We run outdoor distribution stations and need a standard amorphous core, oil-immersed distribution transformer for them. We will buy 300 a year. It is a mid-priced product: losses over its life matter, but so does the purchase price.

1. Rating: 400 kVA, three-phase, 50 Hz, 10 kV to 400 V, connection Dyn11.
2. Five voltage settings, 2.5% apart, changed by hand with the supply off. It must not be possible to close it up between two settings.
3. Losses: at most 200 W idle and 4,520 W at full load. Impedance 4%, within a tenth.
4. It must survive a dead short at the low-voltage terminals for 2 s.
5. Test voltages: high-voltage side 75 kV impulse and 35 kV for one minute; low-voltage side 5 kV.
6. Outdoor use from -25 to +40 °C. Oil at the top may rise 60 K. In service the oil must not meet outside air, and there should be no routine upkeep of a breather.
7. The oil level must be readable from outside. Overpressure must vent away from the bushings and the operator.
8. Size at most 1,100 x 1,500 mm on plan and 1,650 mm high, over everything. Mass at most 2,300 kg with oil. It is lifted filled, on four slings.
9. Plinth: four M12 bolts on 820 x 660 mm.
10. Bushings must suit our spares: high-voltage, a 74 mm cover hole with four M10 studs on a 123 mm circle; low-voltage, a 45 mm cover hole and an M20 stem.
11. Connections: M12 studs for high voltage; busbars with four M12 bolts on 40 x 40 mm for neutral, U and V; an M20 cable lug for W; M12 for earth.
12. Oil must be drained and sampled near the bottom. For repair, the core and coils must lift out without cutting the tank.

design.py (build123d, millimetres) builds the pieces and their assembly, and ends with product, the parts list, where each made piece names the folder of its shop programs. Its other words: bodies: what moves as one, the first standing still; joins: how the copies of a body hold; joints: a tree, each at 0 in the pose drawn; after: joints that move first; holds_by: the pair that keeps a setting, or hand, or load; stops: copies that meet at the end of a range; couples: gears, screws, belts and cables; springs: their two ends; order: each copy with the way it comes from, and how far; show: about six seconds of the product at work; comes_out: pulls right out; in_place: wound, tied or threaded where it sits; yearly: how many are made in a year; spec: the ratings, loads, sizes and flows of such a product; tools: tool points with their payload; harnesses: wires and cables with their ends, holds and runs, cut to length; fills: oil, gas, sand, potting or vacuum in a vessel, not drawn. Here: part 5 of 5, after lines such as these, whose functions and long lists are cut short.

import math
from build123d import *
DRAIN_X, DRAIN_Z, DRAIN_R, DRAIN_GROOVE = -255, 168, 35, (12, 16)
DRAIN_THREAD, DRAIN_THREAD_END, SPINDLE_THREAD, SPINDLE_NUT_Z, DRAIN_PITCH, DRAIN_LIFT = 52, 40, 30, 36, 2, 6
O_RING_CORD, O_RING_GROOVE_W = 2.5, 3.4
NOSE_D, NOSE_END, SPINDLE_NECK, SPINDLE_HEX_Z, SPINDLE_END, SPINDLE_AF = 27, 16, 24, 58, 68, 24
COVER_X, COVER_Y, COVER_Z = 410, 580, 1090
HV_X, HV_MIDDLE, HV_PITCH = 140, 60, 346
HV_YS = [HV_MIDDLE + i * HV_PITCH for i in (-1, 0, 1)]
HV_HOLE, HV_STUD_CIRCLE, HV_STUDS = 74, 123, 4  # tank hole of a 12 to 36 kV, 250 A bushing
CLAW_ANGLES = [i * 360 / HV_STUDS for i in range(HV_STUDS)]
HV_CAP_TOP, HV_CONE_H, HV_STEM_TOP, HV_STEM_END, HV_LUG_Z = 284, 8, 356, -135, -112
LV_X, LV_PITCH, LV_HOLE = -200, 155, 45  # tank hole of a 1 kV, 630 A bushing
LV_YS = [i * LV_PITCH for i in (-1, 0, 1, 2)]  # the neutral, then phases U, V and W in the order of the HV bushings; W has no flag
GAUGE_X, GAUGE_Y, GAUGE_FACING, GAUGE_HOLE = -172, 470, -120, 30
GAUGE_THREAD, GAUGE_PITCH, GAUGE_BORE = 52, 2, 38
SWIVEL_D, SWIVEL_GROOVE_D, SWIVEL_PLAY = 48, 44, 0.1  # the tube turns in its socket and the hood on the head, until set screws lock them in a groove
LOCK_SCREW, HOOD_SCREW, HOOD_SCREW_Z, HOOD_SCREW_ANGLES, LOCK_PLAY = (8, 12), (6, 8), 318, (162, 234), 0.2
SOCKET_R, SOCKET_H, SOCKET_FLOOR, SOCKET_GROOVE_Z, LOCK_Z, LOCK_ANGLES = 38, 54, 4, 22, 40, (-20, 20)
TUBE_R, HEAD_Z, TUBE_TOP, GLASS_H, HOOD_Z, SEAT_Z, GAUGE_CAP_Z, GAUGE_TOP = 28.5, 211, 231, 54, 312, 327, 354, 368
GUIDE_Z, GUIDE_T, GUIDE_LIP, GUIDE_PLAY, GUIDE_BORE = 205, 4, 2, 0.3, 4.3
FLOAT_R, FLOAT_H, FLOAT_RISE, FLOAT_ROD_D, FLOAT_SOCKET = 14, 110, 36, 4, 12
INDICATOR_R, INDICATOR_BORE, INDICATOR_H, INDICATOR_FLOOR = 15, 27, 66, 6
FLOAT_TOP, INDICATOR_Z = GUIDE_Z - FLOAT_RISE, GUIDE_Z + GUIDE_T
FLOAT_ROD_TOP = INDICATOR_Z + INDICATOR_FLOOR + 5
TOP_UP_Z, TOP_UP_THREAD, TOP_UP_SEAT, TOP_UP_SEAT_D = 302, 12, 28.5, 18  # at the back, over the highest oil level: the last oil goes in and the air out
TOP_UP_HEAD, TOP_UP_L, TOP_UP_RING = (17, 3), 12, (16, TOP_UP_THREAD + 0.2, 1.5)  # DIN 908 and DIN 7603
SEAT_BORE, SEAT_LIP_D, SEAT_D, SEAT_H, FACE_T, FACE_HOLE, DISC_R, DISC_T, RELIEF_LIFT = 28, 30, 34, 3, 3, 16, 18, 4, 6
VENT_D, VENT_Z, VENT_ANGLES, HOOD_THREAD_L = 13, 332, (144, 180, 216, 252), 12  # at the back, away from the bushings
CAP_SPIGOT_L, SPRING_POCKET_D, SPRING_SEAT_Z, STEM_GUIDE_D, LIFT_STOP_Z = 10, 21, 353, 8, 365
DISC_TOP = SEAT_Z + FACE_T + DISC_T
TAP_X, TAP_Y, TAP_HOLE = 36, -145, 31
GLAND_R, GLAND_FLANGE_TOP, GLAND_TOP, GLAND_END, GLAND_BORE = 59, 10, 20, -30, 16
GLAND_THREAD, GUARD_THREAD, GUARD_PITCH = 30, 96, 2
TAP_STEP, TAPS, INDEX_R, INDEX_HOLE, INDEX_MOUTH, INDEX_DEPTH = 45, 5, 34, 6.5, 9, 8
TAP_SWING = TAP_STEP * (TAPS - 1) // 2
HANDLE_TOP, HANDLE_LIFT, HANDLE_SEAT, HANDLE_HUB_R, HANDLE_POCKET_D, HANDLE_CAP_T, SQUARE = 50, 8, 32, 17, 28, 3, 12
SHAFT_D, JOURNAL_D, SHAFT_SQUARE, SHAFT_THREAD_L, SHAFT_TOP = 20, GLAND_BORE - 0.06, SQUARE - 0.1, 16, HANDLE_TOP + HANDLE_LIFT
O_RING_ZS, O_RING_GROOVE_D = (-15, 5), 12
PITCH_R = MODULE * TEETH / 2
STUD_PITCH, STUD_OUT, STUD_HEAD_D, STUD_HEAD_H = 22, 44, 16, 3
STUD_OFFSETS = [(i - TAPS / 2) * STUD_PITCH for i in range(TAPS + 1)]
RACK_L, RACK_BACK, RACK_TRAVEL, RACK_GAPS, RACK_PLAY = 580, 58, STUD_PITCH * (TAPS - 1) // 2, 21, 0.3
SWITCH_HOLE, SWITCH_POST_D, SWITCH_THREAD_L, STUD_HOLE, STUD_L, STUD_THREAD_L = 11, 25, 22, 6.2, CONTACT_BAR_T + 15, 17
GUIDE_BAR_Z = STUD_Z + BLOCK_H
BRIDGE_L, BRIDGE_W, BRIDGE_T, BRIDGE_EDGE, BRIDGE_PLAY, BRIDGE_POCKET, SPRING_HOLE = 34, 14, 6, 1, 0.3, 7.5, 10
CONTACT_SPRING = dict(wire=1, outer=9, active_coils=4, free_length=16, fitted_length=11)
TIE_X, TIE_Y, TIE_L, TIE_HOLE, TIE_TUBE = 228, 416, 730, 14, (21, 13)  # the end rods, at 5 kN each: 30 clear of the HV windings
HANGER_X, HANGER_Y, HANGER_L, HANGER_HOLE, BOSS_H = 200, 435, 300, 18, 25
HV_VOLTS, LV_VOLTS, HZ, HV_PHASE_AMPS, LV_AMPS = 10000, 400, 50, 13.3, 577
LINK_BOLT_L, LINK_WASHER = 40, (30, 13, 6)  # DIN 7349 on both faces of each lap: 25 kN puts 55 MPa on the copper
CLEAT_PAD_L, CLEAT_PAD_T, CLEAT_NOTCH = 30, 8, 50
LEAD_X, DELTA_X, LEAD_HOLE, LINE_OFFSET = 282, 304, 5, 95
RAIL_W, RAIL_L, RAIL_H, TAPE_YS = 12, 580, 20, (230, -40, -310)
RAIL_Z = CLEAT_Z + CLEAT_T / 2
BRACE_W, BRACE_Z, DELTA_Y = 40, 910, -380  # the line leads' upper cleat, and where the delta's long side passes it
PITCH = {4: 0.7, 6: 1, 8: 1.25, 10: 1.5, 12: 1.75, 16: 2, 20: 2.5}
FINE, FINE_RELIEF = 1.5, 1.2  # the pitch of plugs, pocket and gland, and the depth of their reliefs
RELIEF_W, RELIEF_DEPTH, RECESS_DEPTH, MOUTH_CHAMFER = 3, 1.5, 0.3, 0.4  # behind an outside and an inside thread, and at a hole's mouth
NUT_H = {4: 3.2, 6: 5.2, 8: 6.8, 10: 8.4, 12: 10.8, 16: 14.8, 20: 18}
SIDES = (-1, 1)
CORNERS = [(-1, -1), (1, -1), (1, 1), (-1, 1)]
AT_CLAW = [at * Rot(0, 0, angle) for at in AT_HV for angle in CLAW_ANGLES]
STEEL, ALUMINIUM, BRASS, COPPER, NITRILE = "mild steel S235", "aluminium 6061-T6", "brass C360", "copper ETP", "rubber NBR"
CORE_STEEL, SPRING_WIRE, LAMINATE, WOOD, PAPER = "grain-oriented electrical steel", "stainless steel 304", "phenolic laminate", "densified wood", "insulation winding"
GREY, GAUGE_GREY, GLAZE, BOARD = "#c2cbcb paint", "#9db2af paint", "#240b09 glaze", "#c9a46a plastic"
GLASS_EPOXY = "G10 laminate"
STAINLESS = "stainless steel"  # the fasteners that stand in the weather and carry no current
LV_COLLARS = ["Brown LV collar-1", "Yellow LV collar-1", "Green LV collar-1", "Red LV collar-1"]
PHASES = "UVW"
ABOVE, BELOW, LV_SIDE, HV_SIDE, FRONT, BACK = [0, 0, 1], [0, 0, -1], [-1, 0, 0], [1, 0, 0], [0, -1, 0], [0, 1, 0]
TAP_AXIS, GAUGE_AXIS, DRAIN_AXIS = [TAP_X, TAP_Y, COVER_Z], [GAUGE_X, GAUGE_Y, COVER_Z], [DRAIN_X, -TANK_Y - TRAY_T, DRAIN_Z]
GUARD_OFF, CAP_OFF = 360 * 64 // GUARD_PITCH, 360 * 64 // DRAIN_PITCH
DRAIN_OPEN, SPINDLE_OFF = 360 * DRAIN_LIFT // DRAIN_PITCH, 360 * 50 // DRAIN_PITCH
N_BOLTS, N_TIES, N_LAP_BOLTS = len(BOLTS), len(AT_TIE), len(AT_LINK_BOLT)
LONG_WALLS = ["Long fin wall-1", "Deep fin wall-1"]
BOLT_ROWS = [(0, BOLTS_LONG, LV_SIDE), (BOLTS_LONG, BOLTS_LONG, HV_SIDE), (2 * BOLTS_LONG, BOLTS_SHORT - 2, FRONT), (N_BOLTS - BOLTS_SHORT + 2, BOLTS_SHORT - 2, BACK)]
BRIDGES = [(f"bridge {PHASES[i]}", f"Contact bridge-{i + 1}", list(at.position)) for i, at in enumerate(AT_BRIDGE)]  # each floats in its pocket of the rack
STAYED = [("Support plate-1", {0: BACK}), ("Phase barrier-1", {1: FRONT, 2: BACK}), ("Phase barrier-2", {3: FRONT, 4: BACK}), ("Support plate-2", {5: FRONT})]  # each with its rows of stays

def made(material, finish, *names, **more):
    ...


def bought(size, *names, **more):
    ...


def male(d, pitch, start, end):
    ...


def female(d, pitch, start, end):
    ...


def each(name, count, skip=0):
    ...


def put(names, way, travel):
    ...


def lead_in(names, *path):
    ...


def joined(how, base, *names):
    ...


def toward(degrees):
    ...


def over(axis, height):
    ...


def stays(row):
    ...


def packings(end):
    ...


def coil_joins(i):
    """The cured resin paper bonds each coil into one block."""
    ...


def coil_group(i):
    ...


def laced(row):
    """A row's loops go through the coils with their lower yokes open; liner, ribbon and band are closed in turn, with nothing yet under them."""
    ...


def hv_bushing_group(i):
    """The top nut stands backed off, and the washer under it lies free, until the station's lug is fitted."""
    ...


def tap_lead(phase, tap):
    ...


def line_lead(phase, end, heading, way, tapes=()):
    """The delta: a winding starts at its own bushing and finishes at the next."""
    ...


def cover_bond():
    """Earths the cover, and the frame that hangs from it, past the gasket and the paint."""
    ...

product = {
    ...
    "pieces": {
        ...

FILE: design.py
        **bought("screw plug DIN 908 M12x1.5", "Top-up plug", material="stainless steel 304", finish=STAINLESS, grams=12, threads=[male(TOP_UP_THREAD, FINE, -TOP_UP_L, 0)]),
        **bought("sealing ring DIN 7603 A 12x16x1.5", "Top-up ring", material="aluminium 1050-H14", finish="aluminium", grams=0.4),
        **made(ALUMINIUM, GAUGE_GREY, "Relief hood", threads=[female(GAUGE_THREAD, GAUGE_PITCH, GAUGE_CAP_Z - HOOD_THREAD_L, GAUGE_CAP_Z)]),
        **made(ALUMINIUM, "aluminium", "Gauge cap", threads=[male(GAUGE_THREAD, GAUGE_PITCH, GAUGE_CAP_Z - CAP_SPIGOT_L, GAUGE_CAP_Z - RELIEF_W)]),
        **bought("ISO4026 M8x12", "Gauge lock screw", finish="blackened steel"),
        **bought("ISO4026 M6x8", "Hood lock screw", finish=STAINLESS),
        **bought(f"ORING {SWIVEL_GROOVE_D}x{O_RING_CORD}", "Gauge O-ring"),
        **made("acetal (POM)", "white plastic", "Float guide"),
        **made("foam", "black plastic", "Float"),
        **made(ALUMINIUM, "aluminium", "Float rod", threads=[male(FLOAT_ROD_D, PITCH[FLOAT_ROD_D], INDICATOR_Z - 1.5, FLOAT_ROD_TOP)]),
        **made("acetal (POM)", "#06191d plastic", "Level indicator", threads=[female(FLOAT_ROD_D, PITCH[FLOAT_ROD_D], 0, INDICATOR_FLOOR)]),
        **bought("ISO4032 M4", "Indicator lock nut", finish=STAINLESS),
        **made("borosilicate glass 3.3", "#0c2226 clear", "Sight glass"),
        **made(BRASS, "brass", "Relief disc"),
        **made(SPRING_WIRE, "steel", "Relief spring", "Handle spring", "Contact spring"),
        # tap changer
        **made(BRASS, "nickel", "Tap gland", threads=[male(GLAND_THREAD, FINE, GLAND_END, -RELIEF_W), male(GUARD_THREAD, GUARD_PITCH, GLAND_FLANGE_TOP + RELIEF_W, GLAND_TOP)]),
        **made(ALUMINIUM, "aluminium", "Tap guard", threads=[female(GUARD_THREAD, GUARD_PITCH, GLAND_FLANGE_TOP, GLAND_TOP + 1)]),
        **made(ALUMINIUM, "aluminium", "Tap handle"),
        **made("stainless steel 304", "steel", "Tap shaft", threads=[female(6, PITCH[6], SHAFT_TOP - SHAFT_THREAD_L, SHAFT_TOP)]),
        **made("stainless steel 304", "steel", "Handle cap"),
        **made(LAMINATE, "#7a4a26 plastic", "Guide bar", "Contact bar", "Switch block", "Tap rack", "Tap pinion"),
        **made(COPPER, "silver", "Contact bridge"),
        **made(BRASS, "silver", "Tap stud", threads=[male(6, PITCH[6], -STUD_L, STUD_THREAD_L - STUD_L)]),
        **bought("ISO4035 M30x1.5", "Gland nut"),
        **bought(f"ORING {O_RING_GROOVE_D}x{O_RING_CORD}", "Shaft O-ring"),
        **bought("grooved pin ISO 8745, 6 x 20", "Index pin", material="stainless steel 304", finish="steel", grams=4.4),
        **bought("grooved pin ISO 8745, 8 x 20", "Gland dowel", material="stainless steel 304", finish="steel", grams=7.9),
        **bought("ISO4017 M6x16", "Handle screw", "Earth strap bolt", finish=STAINLESS),
        **bought("ISO4032 M6", "Tap nut", "Earth strap nut"),
        **bought("conical spring washer DIN 6796, 6", "Tap conical washer", "Handle washer", "Earth strap washer", material="stainless steel 304", finish="steel", grams=1.4),
        **bought("conical spring washer DIN 6796, 10", "Switch washer", "Frame washer", "Claw washer", material="stainless steel 304", finish="steel", grams=6.4),
        **bought("ISO4017 M10x80", "Switch bolt"),
        # core, coils, bars and frame
        **made("amorphous iron ribbon", "#5d636b epoxy", "Inner core loop", "Outer core loop"),
        **made(CORE_STEEL, "steel", "Inner loop liner", "Inner loop band", "Outer loop liner", "Outer loop band"),
        **made("pressboard", BOARD, "Yoke pad", "Row spacer", "End pad", "Bobbin spacer", "Bar shield", "Duct stick", "Phase barrier", "Coil stay", "Thrust packing"),
        **made(PAPER, BOARD, "Inner duct corner", "Thick duct corner", "Outer duct corner"),
        **made(GLASS_EPOXY, "#a9b86e plastic", "Support plate", "Bobbin web"),
        **made(PAPER, BOARD, "LV end ring", "Barrier tube", "HV end ring", "HV lead ring", "Tie tube"),
        **made(PAPER, "#e9e4cf plastic", "Bobbin", "Coil band"),  # of glass cloth and resin
        **made("copper winding", "copper", "LV winding", "HV winding"),
        **made(COPPER, "copper", "Earth strap"),
        **made(NITRILE, "black rubber", "Foot pad"),
        **made(COPPER, "tin", "Start bar", "Finish bar", "Phase link U", "Phase link V", "Phase link W", "Neutral bar"),
        **made(WOOD, "beech", "Coil beam", "Coil bearer", "LV cleat", "HV cleat", "Lead brace", "Delta rail"),
        **made(STEEL, "#7d2b22 paint", "Frame foot", "Lower clamp", "Upper clamp", "End plate", "Hanger bar", "Tie bar"),
        **made("structural steel S355", "#7d2b22 paint", "Thrust frame", "Thrust flange"),
        **made(STEEL, "#7d2b22 paint", "Cleat pad", threads=[female(8, PITCH[8], 0, CLEAT_PAD_T)]),
        **bought(f"ISO4017 M12x{LINK_BOLT_L}", "Link bolt"),
        **bought("thick plain washer DIN 7349, 13 x 30 x 6", "Link washer", material=STEEL, finish="zinc steel", grams=27),
        **bought("ISO4032 M12", "Link nut", "Tie nut"),
        **bought("conical spring washer DIN 6796, 12", "Link conical washer", "HV conical washer", "Tie washer", material="stainless steel 304", finish="steel", grams=12),
        **bought("conical spring washer DIN 6796, 8", "Cleat washer", material="stainless steel 304", finish="steel", grams=3.1),
        **bought("ISO4017 M8x60", "Cleat bolt"),
        **bought("ISO4017 M10x25", "Frame bolt"),
        **bought("ISO4032 M10", "Frame nut"),
        **bought("ISO4035 M12", "Tie lock nut"),
        **bought(f"ROD M12x{TIE_L}", "Tie rod"),
        **bought(f"ROD M16x{HANGER_L}", "Hanger rod"),
        **bought("ISO7089 M16", "Hanger washer"),
        **bought("ISO4032 M16", "Hanger nut", "Brace nut"),
    },
    "bodies": {
        "tank": ["Tray-1"],
        "guard": ["Tap guard-1"],
        "tap shaft": ["Tap shaft-1", "Tap pinion-1", "Handle cap-1", "Handle washer-1", "Handle screw-1", "Handle spring-1", *each("Shaft O-ring", 2)],
        "handle": ["Tap handle-1", "Index pin-1"],
        "rack": ["Tap rack-1", *each("Contact spring", 3)],
        **{body: [bridge] for body, bridge, _ in BRIDGES},
        "float": ["Float rod-1", "Float-1", "Level indicator-1", "Indicator lock nut-1"],
        "relief disc": ["Relief disc-1", "Relief face-1"],
        "drain cap": ["Drain cap-1", "Plug-1", "Plug seal-1"],
        "drain spindle": ["Drain spindle-1", "Drain face-1"],
    },
    "joins": [
        # tank and cover: oil-tight MAG seams, those of the filler's neck and posts under the cover; the inner stops are welded from the tank's side; the claw studs are drawn-arc welded
        *joined("weld", "Tray-1", "Tray end-1", "Tray drain end-1", *each("Earth pad", 2), *each("Base channel", 2), *each("Base gusset", 2), *each("Locating pin", 2),
                *each("Long tray rib", 2), *LONG_WALLS, *each("Corner strip", 4)),
        *joined("weld", "Tray drain end-1", "Drain body-1", "Short fin wall-1", "Short tray rib-1", *each("Long tray rib", 2)),
        *joined("weld", "Tray end-1", "Short fin wall-2", "Short tray rib-2", *each("Long tray rib", 2)),
        *joined("weld", "Base channel-2", *each("Base gusset", 2)),
        *[join for n in (1, 2) for join in (
            *joined("weld", f"Long tray rib-{n}", *each("Short tray rib", 2)),
            *joined("weld", LONG_WALLS[n - 1], f"Long fin rod-{n}", f"Long fin strap-{n}", f"Long rim-{n}", f"Corner strip-{n}", f"Corner strip-{5 - n}"),
            *joined("weld", f"Short fin wall-{n}", f"Short fin rod-{n}", f"Short fin strap-{n}", f"Short rim-{n}", *each("Corner strip", 2, 2 * n - 2)),
            *joined("weld", f"Long rim-{n}", f"Long stop bar-{n}", f"Long inner stop-{n}", *each("Short rim", 2), f"Corner strip-{n}", f"Corner strip-{5 - n}"),
            *joined("weld", f"Short rim-{n}", f"Short stop bar-{n}", f"Short inner stop-{n}"))],
        *[[hook, f"Corner strip-{n}", "weld"] for hook, n in zip(each("Lashing hook", 4), (1, 4, 2, 3))], ["Earth stud-1", "Long rim-2", "weld"],
        *joined("weld", "Cover-1", "Cover rib-1", *each("Rib foot", 2), *each("Cover corner", 4), *each("Flux break", 3), *each("Lifting lug", 4), *each("Hanger boss", 4), *each("Switch post", 2),
                *each("Claw stud", len(AT_CLAW)), *each("Filler post", 3), "Filler neck-1", "Thermometer pocket-1", "Gauge socket-1", "Earth stud-2"),
        *joined("weld", "Cover rib-1", *each("Rib foot", 2)),
        *[[cap, bolt, "press"] for cap, bolt in zip(each("Bolt cap", N_BOLTS), each("Cover bolt", N_BOLTS))],
        # fittings: the LV collars are screwed on and soft-soldered, so that the copper stays hard; the HV collars are silver brazed with a torch
        *[[collar, stem, "solder"] for collar, stem in zip(each("HV stem collar", 3) + each("LV stem collar", 4), each("HV stem", 3) + each("LV stem", 4))],
        *[[barrel, stem, "clamp"] for barrel, stem in zip([*each("Terminal flag", 3), "Lug clamp-1"], each("LV stem", 4))],
        *[[f"LV {seat} ring-{n}", f"LV porcelain-{n}", "glue"] for seat in ("foot", "collar") for n in (1, 2, 3, 4)],
        ["Drain face-1", "Drain spindle-1", "glue"], ["Relief face-1", "Relief disc-1", "glue"], ["Float-1", "Float rod-1", "glue"],
        ["Index pin-1", "Tap handle-1", "press"], ["Gland dowel-1", "Tap gland-1", "press"],
        # active part: the edge coating bonds liner and band to each loop; the earth strap is brazed to the bare thrust frame with a torch
        *[[f"{size} loop {part}-{n}", f"{size} core loop-{n}", "glue"] for size in ("Inner", "Outer") for part in ("liner", "band") for n in (1, 2, 3, 4)],
        *[join for i in range(3) for join in coil_joins(i)],
        *[join for board, rows in STAYED for row in rows for join in joined("glue", board, *stays(row))],
        *[join for band in each("Coil band", 3) for join in joined("glue", band, *each("HV winding", 3), *each("Support plate", 2))],
        *joined("weld", "Thrust frame-1", *each("Thrust flange", 4)), ["Earth strap-1", "Thrust frame-1", "solder"], *joined("glue", "Thrust frame-1", *each("Row spacer", 2)),
        *joined("weld", "Lower clamp-1", *each("Frame foot", 2), *each("Tie bar", 2)),
        *joined("weld", "Upper clamp-1", *each("Hanger bar", 2), *each("Tie bar", 2, 2), *each("Cleat pad", 4)),
        ["Delta rail-1", "HV cleat-1", "glue"],
        *joined("glue", "Lower clamp-1", "Yoke pad-1", *each("Coil beam", 2)), *joined("glue", "Upper clamp-1", "Yoke pad-2", *each("Coil beam", 2, 2)),
        *[[tube, f"Coil beam-{SIDES.index(sx) + 1}", "glue"] for tube, (sx, _) in zip(each("Tie tube", N_TIES), 2 * CORNERS)],
        *joined("glue", "Tray-1", *each("Foot pad", 4)),
        *[join for i in (0, 1) for join in (
            *joined("glue", f"Support plate-{i + 1}", *packings(i)), *joined("glue", f"Thrust flange-{2 * i + 1}", *packings(i)),
            *joined("glue", f"End plate-{i + 1}", *each("End pad", 2, 2 * i)))],
    ],

    "joints": [
        {"name": "guard", "type": "screw", "on": "tank", "moves": "guard", "at": over(TAP_AXIS, GLAND_TOP), "axis": ABOVE, "pitch": GUARD_PITCH, "range": [0, GUARD_OFF], "comes_out": True},
        {"name": "tap", "type": "hinge", "on": "tank", "moves": "tap shaft", "at": TAP_AXIS, "axis": ABOVE, "range": [-TAP_SWING, TAP_SWING],
         "after": {"guard": GUARD_OFF, "handle lift": HANDLE_LIFT}, "holds_by": ["Index pin-1", "Tap gland-1"]},
        {"name": "handle lift", "type": "slide", "on": "tap shaft", "moves": "handle", "at": over(TAP_AXIS, HANDLE_SEAT), "axis": ABOVE, "range": [0, HANDLE_LIFT], "after": {"guard": GUARD_OFF}},
        {"name": "rack", "type": "slide", "on": "tank", "moves": "rack", "at": [TAP_X + STUD_OUT, 0, GUIDE_BAR_Z], "axis": BACK, "range": [-RACK_TRAVEL, RACK_TRAVEL]},
        *[{"name": body, "type": "slide", "on": "rack", "moves": body, "at": at, "axis": ABOVE, "range": [0, BRIDGE_POCKET - BRIDGE_T]} for body, _, at in BRIDGES],
        {"name": "float", "type": "slide", "on": "tank", "moves": "float", "at": over(GAUGE_AXIS, GUIDE_Z), "axis": ABOVE, "range": [0, FLOAT_RISE], "holds_by": "load"},
        {"name": "relief", "type": "slide", "on": "tank", "moves": "relief disc", "at": over(GAUGE_AXIS, GAUGE_CAP_Z), "axis": ABOVE, "range": [0, RELIEF_LIFT]},
        {"name": "drain cap", "type": "screw", "on": "tank", "moves": "drain cap", "at": DRAIN_AXIS, "axis": FRONT, "pitch": DRAIN_PITCH, "range": [0, CAP_OFF], "comes_out": True},
        {"name": "drain", "type": "screw", "on": "tank", "moves": "drain spindle", "at": DRAIN_AXIS, "axis": FRONT, "pitch": DRAIN_PITCH, "range": [0, SPINDLE_OFF], "after": {"drain cap": CAP_OFF}, "comes_out": True},
    ],
    "stops": [
        {"joint": "handle lift", "at": 0, "between": ["Tap handle-1", "Tap gland-1"]},
        {"joint": "handle lift", "at": HANDLE_LIFT, "between": ["Tap handle-1", "Handle cap-1"]},
        {"joint": "tap", "at": -TAP_SWING, "between": ["Tap rack-1", "Switch block-1"]},
        {"joint": "tap", "at": TAP_SWING, "between": ["Tap rack-1", "Switch block-2"]},
        *[{"joint": body, "at": lift, "between": [bridge, stop]} for i, (body, bridge, _) in enumerate(BRIDGES)
          for lift, stop in ((0, f"Tap stud-{i * len(STUD_OFFSETS) + TAPS // 2 + 1}"), (BRIDGE_POCKET - BRIDGE_T, "Tap rack-1"))],
        {"joint": "float", "at": 0, "between": ["Level indicator-1", "Float guide-1"]},
        {"joint": "float", "at": FLOAT_RISE, "between": ["Float-1", "Float guide-1"]},
        {"joint": "relief", "at": 0, "between": ["Relief face-1", "Gauge head-1"]},
        {"joint": "relief", "at": RELIEF_LIFT, "between": ["Relief disc-1", "Gauge cap-1"]},
    ],
    "couples": [{"follows": "rack", "drive": "tap", "ratio": math.radians(PITCH_R), "between": ["Tap rack-1", "Tap pinion-1"]}],
    "springs": [
        {"copy": "Handle spring-1", "from": ["handle", over(TAP_AXIS, HANDLE_SEAT)], "to": ["tap shaft", over(TAP_AXIS, SHAFT_TOP)]},
        {"copy": "Relief spring-1", "from": ["relief disc", over(GAUGE_AXIS, DISC_TOP)], "to": ["tank", over(GAUGE_AXIS, SPRING_SEAT_Z)]},
        *[{"copy": f"Contact spring-{i + 1}", "from": [body, over(at, BRIDGE_T)], "to": ["rack", over(at, BRIDGE_T + CONTACT_SPRING["fitted_length"])]} for i, (body, _, at) in enumerate(BRIDGES)],
    ],
    "fills": [{"in": "Tray-1", "of": "mineral oil", "litres": 420}],
    # Supply: 10 kV, 23.1 A at the three HV stems. Each HV winding (13.3 A, delta) is split in its middle: taps 1, 3, 5 end its first half and
    # taps 2, 4, 6 begin its second, and a bridge joins two neighbours. Load: 400 V, 577 A through bars, links and LV stems; the neutral bar joins the start bars to the star.
    # HV is wound against the sense of LV, which gives Dyn11. Fuses, arresters and the fence round the bare terminals belong to the station.
    # Earth: each core loop and the thrust frame, strap, frame, hangers, cover, bonding lead, tank, and the station's earth on either pad of the tray.
    "harnesses": [
        line_lead(0, "start", -30, [111]),
        line_lead(0, "finish", -90, [248, [165, -120, 950], [HV_X, -10, 970]]),
        line_lead(1, "start", -30, [206, [220, -55, 950], [200, 25, 972]]),
        line_lead(1, "finish", -90, [330, [160, 170, 960], [HV_X, 330, 975]]),
        line_lead(2, "start", -30, [272, [HANGER_X, 300, 970], [190, 370, 975]]),
        line_lead(2, "finish", -90, [162, [DELTA_X, 325, RAIL_Z + 41], "tape 1", 270, "tape 2", 270, "tape 3",
                                     195, [DELTA_X, DELTA_Y + 10, RAIL_Z + 45], [260, DELTA_Y, RAIL_Z + 80], "brace", 143, [160, -360, 970]], TAPE_YS),
        *[tap_lead(phase, tap) for phase in range(3) for tap in range(TAPS + 1)],
        cover_bond(),
    ],
    "order": [
        # the coils are wound and cured
        *[coil_group(i) for i in range(3)],
        *[{"group": f"stayed {board}", "steps": [{"put": [board]}, *[put(stays(row), way, 20) for row, way in rows.items()]]} for board, rows in STAYED],
        # small units
        *[hv_bushing_group(i) for i in range(3)],
        *[{"group": f"LV stem {n}", "steps": [{"put": [f"LV stem-{n}"]}, put(f"LV stem collar-{n}", BELOW, 60)]} for n in (1, 2, 3, 4)],
        {"group": "LV stems", "steps": [{"put": ["LV lock bar-1"]}, put([f"@LV stem {n}" for n in (1, 2, 3, 4)], BELOW, 220), put(each("LV fibre washer", 4), ABOVE, 200)]},
        {"group": "gauge tube", "steps": [{"put": ["Gauge tube-1"]}, put("Gauge O-ring-2", BELOW, 30), put("Gauge O-ring-1", BELOW, 30)]},
        {"group": "thrust frame", "steps": [{"put": ["Thrust frame-1"]}, put(each("Thrust flange", 4), HV_SIDE, 70), put("Earth strap-1", BELOW, 20),
                                            put("Row spacer-1", LV_SIDE, 60), put("Row spacer-2", HV_SIDE, 60)]},
        *[{"group": f"LV porcelain {n}", "steps": [{"put": [f"LV porcelain-{n}"]}, put(f"LV foot ring-{n}", BELOW, 40), put(f"LV collar ring-{n}", ABOVE, 20)]} for n in (1, 2, 3, 4)],
        {"group": "shaft", "steps": [{"put": ["Tap shaft-1"]}, put("Shaft O-ring-1", ABOVE, 90), put("Shaft O-ring-2", ABOVE, 70)]},
        {"group": "gland", "steps": [{"put": ["Tap gland-1"]}, put("Gland dowel-1", BELOW, 50)]},
        {"group": "handle", "steps": [{"put": ["Tap handle-1"]}, put("Index pin-1", BELOW, 30)]},
        {"group": "contacts", "steps": [{"put": ["Contact bar-1"]}, put(each("Tap stud", 18), ABOVE, 40), put(each("Tap nut", 18), BELOW, 30)]},
        {"group": "float", "steps": [{"put": ["Float rod-1"]}, put("Float-1", BELOW, 30), put("Float guide-1", ABOVE, 60), put("Level indicator-1", ABOVE, 20),
                                     put("Indicator lock nut-1", ABOVE, 70)]},
        {"group": "relief disc", "steps": [{"put": ["Relief disc-1"]}, put("Relief face-1", BELOW, 20)]},
        {"group": "drain spindle", "steps": [{"put": ["Drain spindle-1"]}, put("Drain face-1", BACK, 20)]},
        {"group": "upper clamp", "steps": [{"put": ["Upper clamp-1"]}, put(each("Hanger bar", 2) + each("Tie bar", 2, 2), ABOVE, 20), put(each("Cleat pad", 2), LV_SIDE, 20), put(each("Cleat pad", 2, 2), HV_SIDE, 20),
                                           put("Yoke pad-2", BELOW, 60), put(each("Coil beam", 2, 2), BELOW, 60)]},
        {"group": "lower clamp", "steps": [{"put": ["Lower clamp-1"]}, put(each("Frame foot", 2) + each("Tie bar", 2), BELOW, 20), put("Yoke pad-1", ABOVE, 60), put(each("Coil beam", 2), ABOVE, 60)]},
        {"group": "HV cleat", "steps": [{"put": ["HV cleat-1"]}, put("Delta rail-1", ABOVE, 20)]},
        *[{"group": f"end plate {i + 1}", "steps": [{"put": [f"End plate-{i + 1}"]}, put(each("End pad", 2, 2 * i), inward, 60)]} for i, inward in enumerate((BACK, FRONT))],
        # the cover is welded, and takes its bushings and the tap changer
        {"group": "cover", "steps": [
            {"put": ["Cover-1"]}, put(each("Cover corner", 4) + each("Flux break", 3), ABOVE, 50), put(["Cover rib-1", *each("Hanger boss", 4), *each("Switch post", 2)], BELOW, 50), put(each("Rib foot", 2), BELOW, 50),
            put(["Filler neck-1", "Thermometer pocket-1", "Gauge socket-1", "Earth stud-2"], ABOVE, 130), put(each("Filler post", 3) + each("Lifting lug", 4), ABOVE, 60), put(each("Claw stud", len(AT_CLAW)), ABOVE, 100),
            put(["Tap gasket-1", *each("HV gasket", 3), *each("LV gasket", 4)], ABOVE, 100),
            put("@gland", ABOVE, 130), put("Gland nut-1", BELOW, 160), put("@shaft", BELOW, 230),
            put("@handle", ABOVE, 90), put("Handle spring-1", ABOVE, 70), put("Handle cap-1", ABOVE, 50), put("Handle washer-1", ABOVE, 50), put("Handle screw-1", ABOVE, 60),
            put([f"@HV bushing {phase}" for phase in PHASES], ABOVE, 240),
            *[lead_in(names[i::HV_STUDS], [0, 0, lift], [-85 * y, 85 * x, 0], [0, 0, 320])
              for names, lift in ((each("Yellow claw", 2 * HV_STUDS) + each("Black claw", HV_STUDS), 54), (each("Claw washer", len(AT_CLAW)), 25), (each("Claw nut", len(AT_CLAW)), 25))
              for i, (x, y, _) in enumerate(toward(angle) for angle in CLAW_ANGLES)],
            put([f"@LV porcelain {n}" for n in (1, 2, 3, 4)], ABOVE, 120), put(each("LV inner pad", 4), BELOW, 60), put(each("LV inner porcelain", 4), BELOW, 60),
            put("@LV stems", BELOW, 360), put(each("LV stem seal", 4), ABOVE, 120), put(LV_COLLARS, ABOVE, 120),
            put(each("LV fibre washer", 4, 4), ABOVE, 90), put(each("LV thrust cone", 4), ABOVE, 90), put(each("LV conical washer", 4), ABOVE, 70), put(each("LV top nut", 4), ABOVE, 70),
            put("Guide bar-1", BELOW, 60), put("Tap pinion-1", BELOW, 40), put("Tap rack-1", BELOW, 40), put(each("Contact spring", 3), BELOW, 40), put(each("Contact bridge", 3), BELOW, 30),
            put(each("Switch block", 2), BELOW, 40), put("@contacts", BELOW, 30), put(each("Switch washer", 2), BELOW, 30), put(each("Switch bolt", 2), BELOW, 100),
            put(each("Hanger rod", 4), BELOW, 240), put(each("Brace nut", 2), BELOW, 240), put("Lead brace-1", BELOW, 240), put(each("Brace nut", 2, 2), BELOW, 240),
            put(each("Hanger nut", 4), BELOW, 60), put(each("Hanger washer", 4), BELOW, 50)]},
        # the coils are banded, and laced as they lie free on the tilting table; then they are clamped, hung under the cover and connected
        {"group": "active part", "steps": [
            {"put": ["@coil V"]},
            *[put(name, way, 20) for n, phase, way in ((1, "U", FRONT), (2, "W", BACK)) for name in (f"@stayed Phase barrier-{n}", f"@coil {phase}", f"@stayed Support plate-{n}")],
            {"put": each("Coil band", 3), "in_place": "wound"},
            *laced(0), put("@thrust frame", HV_SIDE, 320), put(packings(0) + packings(1), HV_SIDE, 280), *laced(1),
            put("@lower clamp", BELOW, 100), put(each("Tie tube", 4, 4), ABOVE, 720), put("@upper clamp", ABOVE, 230),
            put("Earth strap bolt-1", BELOW, 60), *[lead_in(name, [0, 0, 11], [0, 60, 0]) for name in ("Earth strap washer-1", "Earth strap nut-1")],
            put(each("Tie tube", 2), FRONT, 70), put(each("Tie tube", 2, 2), BACK, 70),
            put(each("Tie rod", N_TIES), ABOVE, 830), *[put(each(name, N_TIES, skip), way, 40) for skip, way in ((0, BELOW), (N_TIES, ABOVE)) for name in ("Tie washer", "Tie nut", "Tie lock nut")],
            put("@end plate 1", FRONT, 70), put("@end plate 2", BACK, 70),
            *[step for skip, out in ((0, LV_SIDE), (4, HV_SIDE)) for step in (
                put(each("Frame washer", 4, skip), out, 50), put(each("Frame bolt", 4, skip), out, 70),
                *[lead_in(each("Frame nut", 4, skip)[i::2], [-35 * out[0], 0, 0], [0, 80 * s, 0]) for i, s in enumerate(SIDES)])],
            put("LV cleat-1", ABOVE, 230), put("@HV cleat", HV_SIDE, 30),
            *[step for skip, out in ((0, LV_SIDE), (2, HV_SIDE)) for step in (put(each("Cleat washer", 2, skip), out, 20), put(each("Cleat bolt", 2, skip), out, 80))],
            put(["Neutral bar-1", *[f"Phase link {phase}-1" for phase in PHASES]], ABOVE, 200),
            put(each("Link washer", N_LAP_BOLTS), LV_SIDE, 60), put(each("Link bolt", N_LAP_BOLTS), LV_SIDE, 80),
            put(each("Link washer", N_LAP_BOLTS, N_LAP_BOLTS), HV_SIDE, 40), put(each("Link conical washer", N_LAP_BOLTS), HV_SIDE, 40), put(each("Link nut", N_LAP_BOLTS), HV_SIDE, 40),
            put("@cover", ABOVE, 360),
            *[lead_in(each(name, 2, 5 + s), [0, 0, -40], [0, 200 * s, 0]) for name in ("Hanger washer", "Hanger nut") for s in SIDES],
            *[lead_in(names, [0, 0, -45], [70, 0, 0], [0, -950, 0]) for names in (each("LV conical washer", 4, 4), each("LV link nut", 4))],
            put(each("Tap conical washer", 18) + each("HV spring washer", 3), BELOW, 30), put(each("Tap nut", 18, 18) + each("HV nut", 3, 9), BELOW, 30)]},
        # the tank is welded
        {"put": ["Tray-1"]}, put("Tray drain end-1", FRONT, 30), put("Tray end-1", BACK, 30), put(each("Base channel", 2), BELOW, 30), put(each("Base gusset", 2), BELOW, 120),
        put(each("Long tray rib", 2), ABOVE, 50), put(each("Short tray rib", 2), ABOVE, 50),
        put(each("Locating pin", 2), ABOVE, 130), put("Earth pad-1", LV_SIDE, 130), put("Earth pad-2", HV_SIDE, 130), put("Drain body-1", FRONT, 30),
        put(LONG_WALLS + each("Short fin wall", 2), ABOVE, 30),
        *[put(strip, [sx, sy, 0], 260) for strip, (sx, sy) in zip(each("Corner strip", 4), CORNERS)],
        put(each("Long rim", 2), ABOVE, 30), put(each("Short rim", 2), ABOVE, 80), put(each("Long stop bar", 2) + each("Short stop bar", 2), ABOVE, 20),
        put(each("Long inner stop", 2), ABOVE, 20), put(each("Short inner stop", 2), ABOVE, 20), put("Earth stud-1", HV_SIDE, 160),
        *[put(hook, [-1, s, 0], 260) for hook, s in zip(each("Lashing hook", 2), SIDES)], put(each("Lashing hook", 2, 2), HV_SIDE, 160),
        *[put([f"{size} fin rod-{n}", f"{size} fin strap-{n}"], way, 30) for size, n, way in (("Long", 1, LV_SIDE), ("Long", 2, HV_SIDE), ("Short", 1, FRONT), ("Short", 2, BACK))],
        # tanking
        put("@drain spindle", FRONT, 180), put("Drain O-ring-1", FRONT, 170), put("Drain cap-1", FRONT, 170), put("Plug seal-1", FRONT, 100), put("Plug-1", FRONT, 100),
        put(each("Foot pad", 4), ABOVE, 1000), put("Cover gasket-1", ABOVE, 30), put("@active part", ABOVE, 1000),
        put(each("Cover washer", N_BOLTS), ABOVE, 30), put(each("Cover bolt", N_BOLTS), ABOVE, 80),
        *[lead_in(each(name, count, skip + first), [0, 0, -drop], [200 * x, 200 * y, 0])
          for name, skip, drop in (("Cover washer", N_BOLTS, 37), ("Cover nut", 0, 33.5)) for first, count, (x, y, _) in BOLT_ROWS],
        put(each("Bolt cap", N_BOLTS), ABOVE, 20), *[put(f"{name}-{n}", way, 80) for n, way in ((1, HV_SIDE), (2, ABOVE)) for name in ("Earth stud washer", "Earth stud nut")],
        # gauge, terminals and caps
        put("@gauge tube", ABOVE, 60), put("@float", ABOVE, 130), put("Gauge seal-1", ABOVE, 60), put("Sight glass-1", ABOVE, 60), put("Gauge seal-2", ABOVE, 30), put("Gauge head-1", ABOVE, 100),
        *[put(screw, toward(GAUGE_FACING + a), 18) for screw, a in zip(each("Gauge lock screw", 2), LOCK_ANGLES)],
        put("@relief disc", ABOVE, 30), put("Relief spring-1", ABOVE, 40), put("Relief hood-1", ABOVE, 60),
        *[put(screw, toward(GAUGE_FACING + a), 18) for screw, a in zip(each("Hood lock screw", 2), HOOD_SCREW_ANGLES)], put("Gauge cap-1", ABOVE, 30),
        *[put(name, toward(GAUGE_FACING + 180), 30) for name in ("Top-up ring-1", "Top-up plug-1")],
        put(each("LV contact washer", 4), ABOVE, 60), put([*each("Terminal flag", 3), "Lug clamp-1"], ABOVE, 50), put(each("Pinch screw", 8), LV_SIDE, 40),
        put("Filler gasket-1", ABOVE, 30), put("Filler lid-1", ABOVE, 40), put(each("Filler dog", 3), ABOVE, 60), put(each("Dog screw", 3), ABOVE, 70),
        put("Plug seal-2", ABOVE, 20), put("Plug-2", ABOVE, 30), put(["Pocket cap-1", "Tap guard-1"], ABOVE, 70),
    ],
    "show": [
        {"move": {"guard": GUARD_OFF, "drain cap": CAP_OFF}, "seconds": 1},
        {"move": {"handle lift": HANDLE_LIFT, "drain": DRAIN_OPEN}, "seconds": 0.5},
        {"move": {"tap": TAP_SWING, "float": FLOAT_RISE / 2}, "seconds": 1},
        {"move": {"tap": -TAP_SWING, "drain": 0}, "seconds": 1.5},
        {"move": {"tap": 0, "float": FLOAT_RISE, "relief": RELIEF_LIFT}, "seconds": 1},
        {"move": {"handle lift": 0, "float": 0, "relief": 0}, "seconds": 0.5},
        {"move": {"guard": 0, "drain cap": 0}, "seconds": 1},
    ],
    "spec": {
        "size": [971, 1338, 1458],
        "grams": 1900000,
        "volts": HV_VOLTS, "amps": LV_AMPS, "hz": HZ, "ka": 14.4, "bil_kv": 75, "watts_lost": 4720, "cooling": "ONAN",  # the losses are the class's limits: 200 W idle, 4520 W under load
        "use": "outdoor", "celsius": [-25, 40],
        "work": [{"drive": "tap", "by": "hand", "out": "rack", "travel": 2 * RACK_TRAVEL, "newtons": 40}],
        "loads": [{"on": "Lifting lug-1", "newtons": 10300, "way": ABOVE}, {"in": "Tray-1", "bar": 0.4}],  # half of the filled unit, as four slings can leave it on two lugs; the relief pressure and the oil's head
        "flows": [{"of": "mineral oil", "bar": 0.4, "in": DRAIN_AXIS, "out": [DRAIN_X, DRAIN_AXIS[1] - SPINDLE_END + 4, DRAIN_Z],
                   "open": {"drain cap": CAP_OFF, "drain": DRAIN_OPEN}, "shut": {"drain cap": CAP_OFF, "drain": 0}}],
        "mates": [["Cover-1", "tank hole 24/250", [HV_X, HV_YS[0], COVER_Z], ABOVE], ["HV porcelain-1", "bushing 24/250"],
                  ["Cover-1", "tank hole 1/630", [LV_X, LV_YS[0], COVER_Z], ABOVE], ["LV porcelain-1", "bushing 1/630"],
                  ["HV nut-1", "stud M12", [HV_X, HV_YS[0], COVER_Z + HV_CAP_TOP + HV_CONE_H + NUT_H[12]], ABOVE],  # the lug seats on the stem's lower nut
                  ["Terminal flag-1", "bar end 80"], ["Finish bar-1", "bar end 60"], ["Earth pad-1", "M12"]],
        "swap": {"pull": ABOVE, "grip": "Lifting lug-1", "release": "plinth bolts and terminals", "live": False, "tools": True},
    },
}
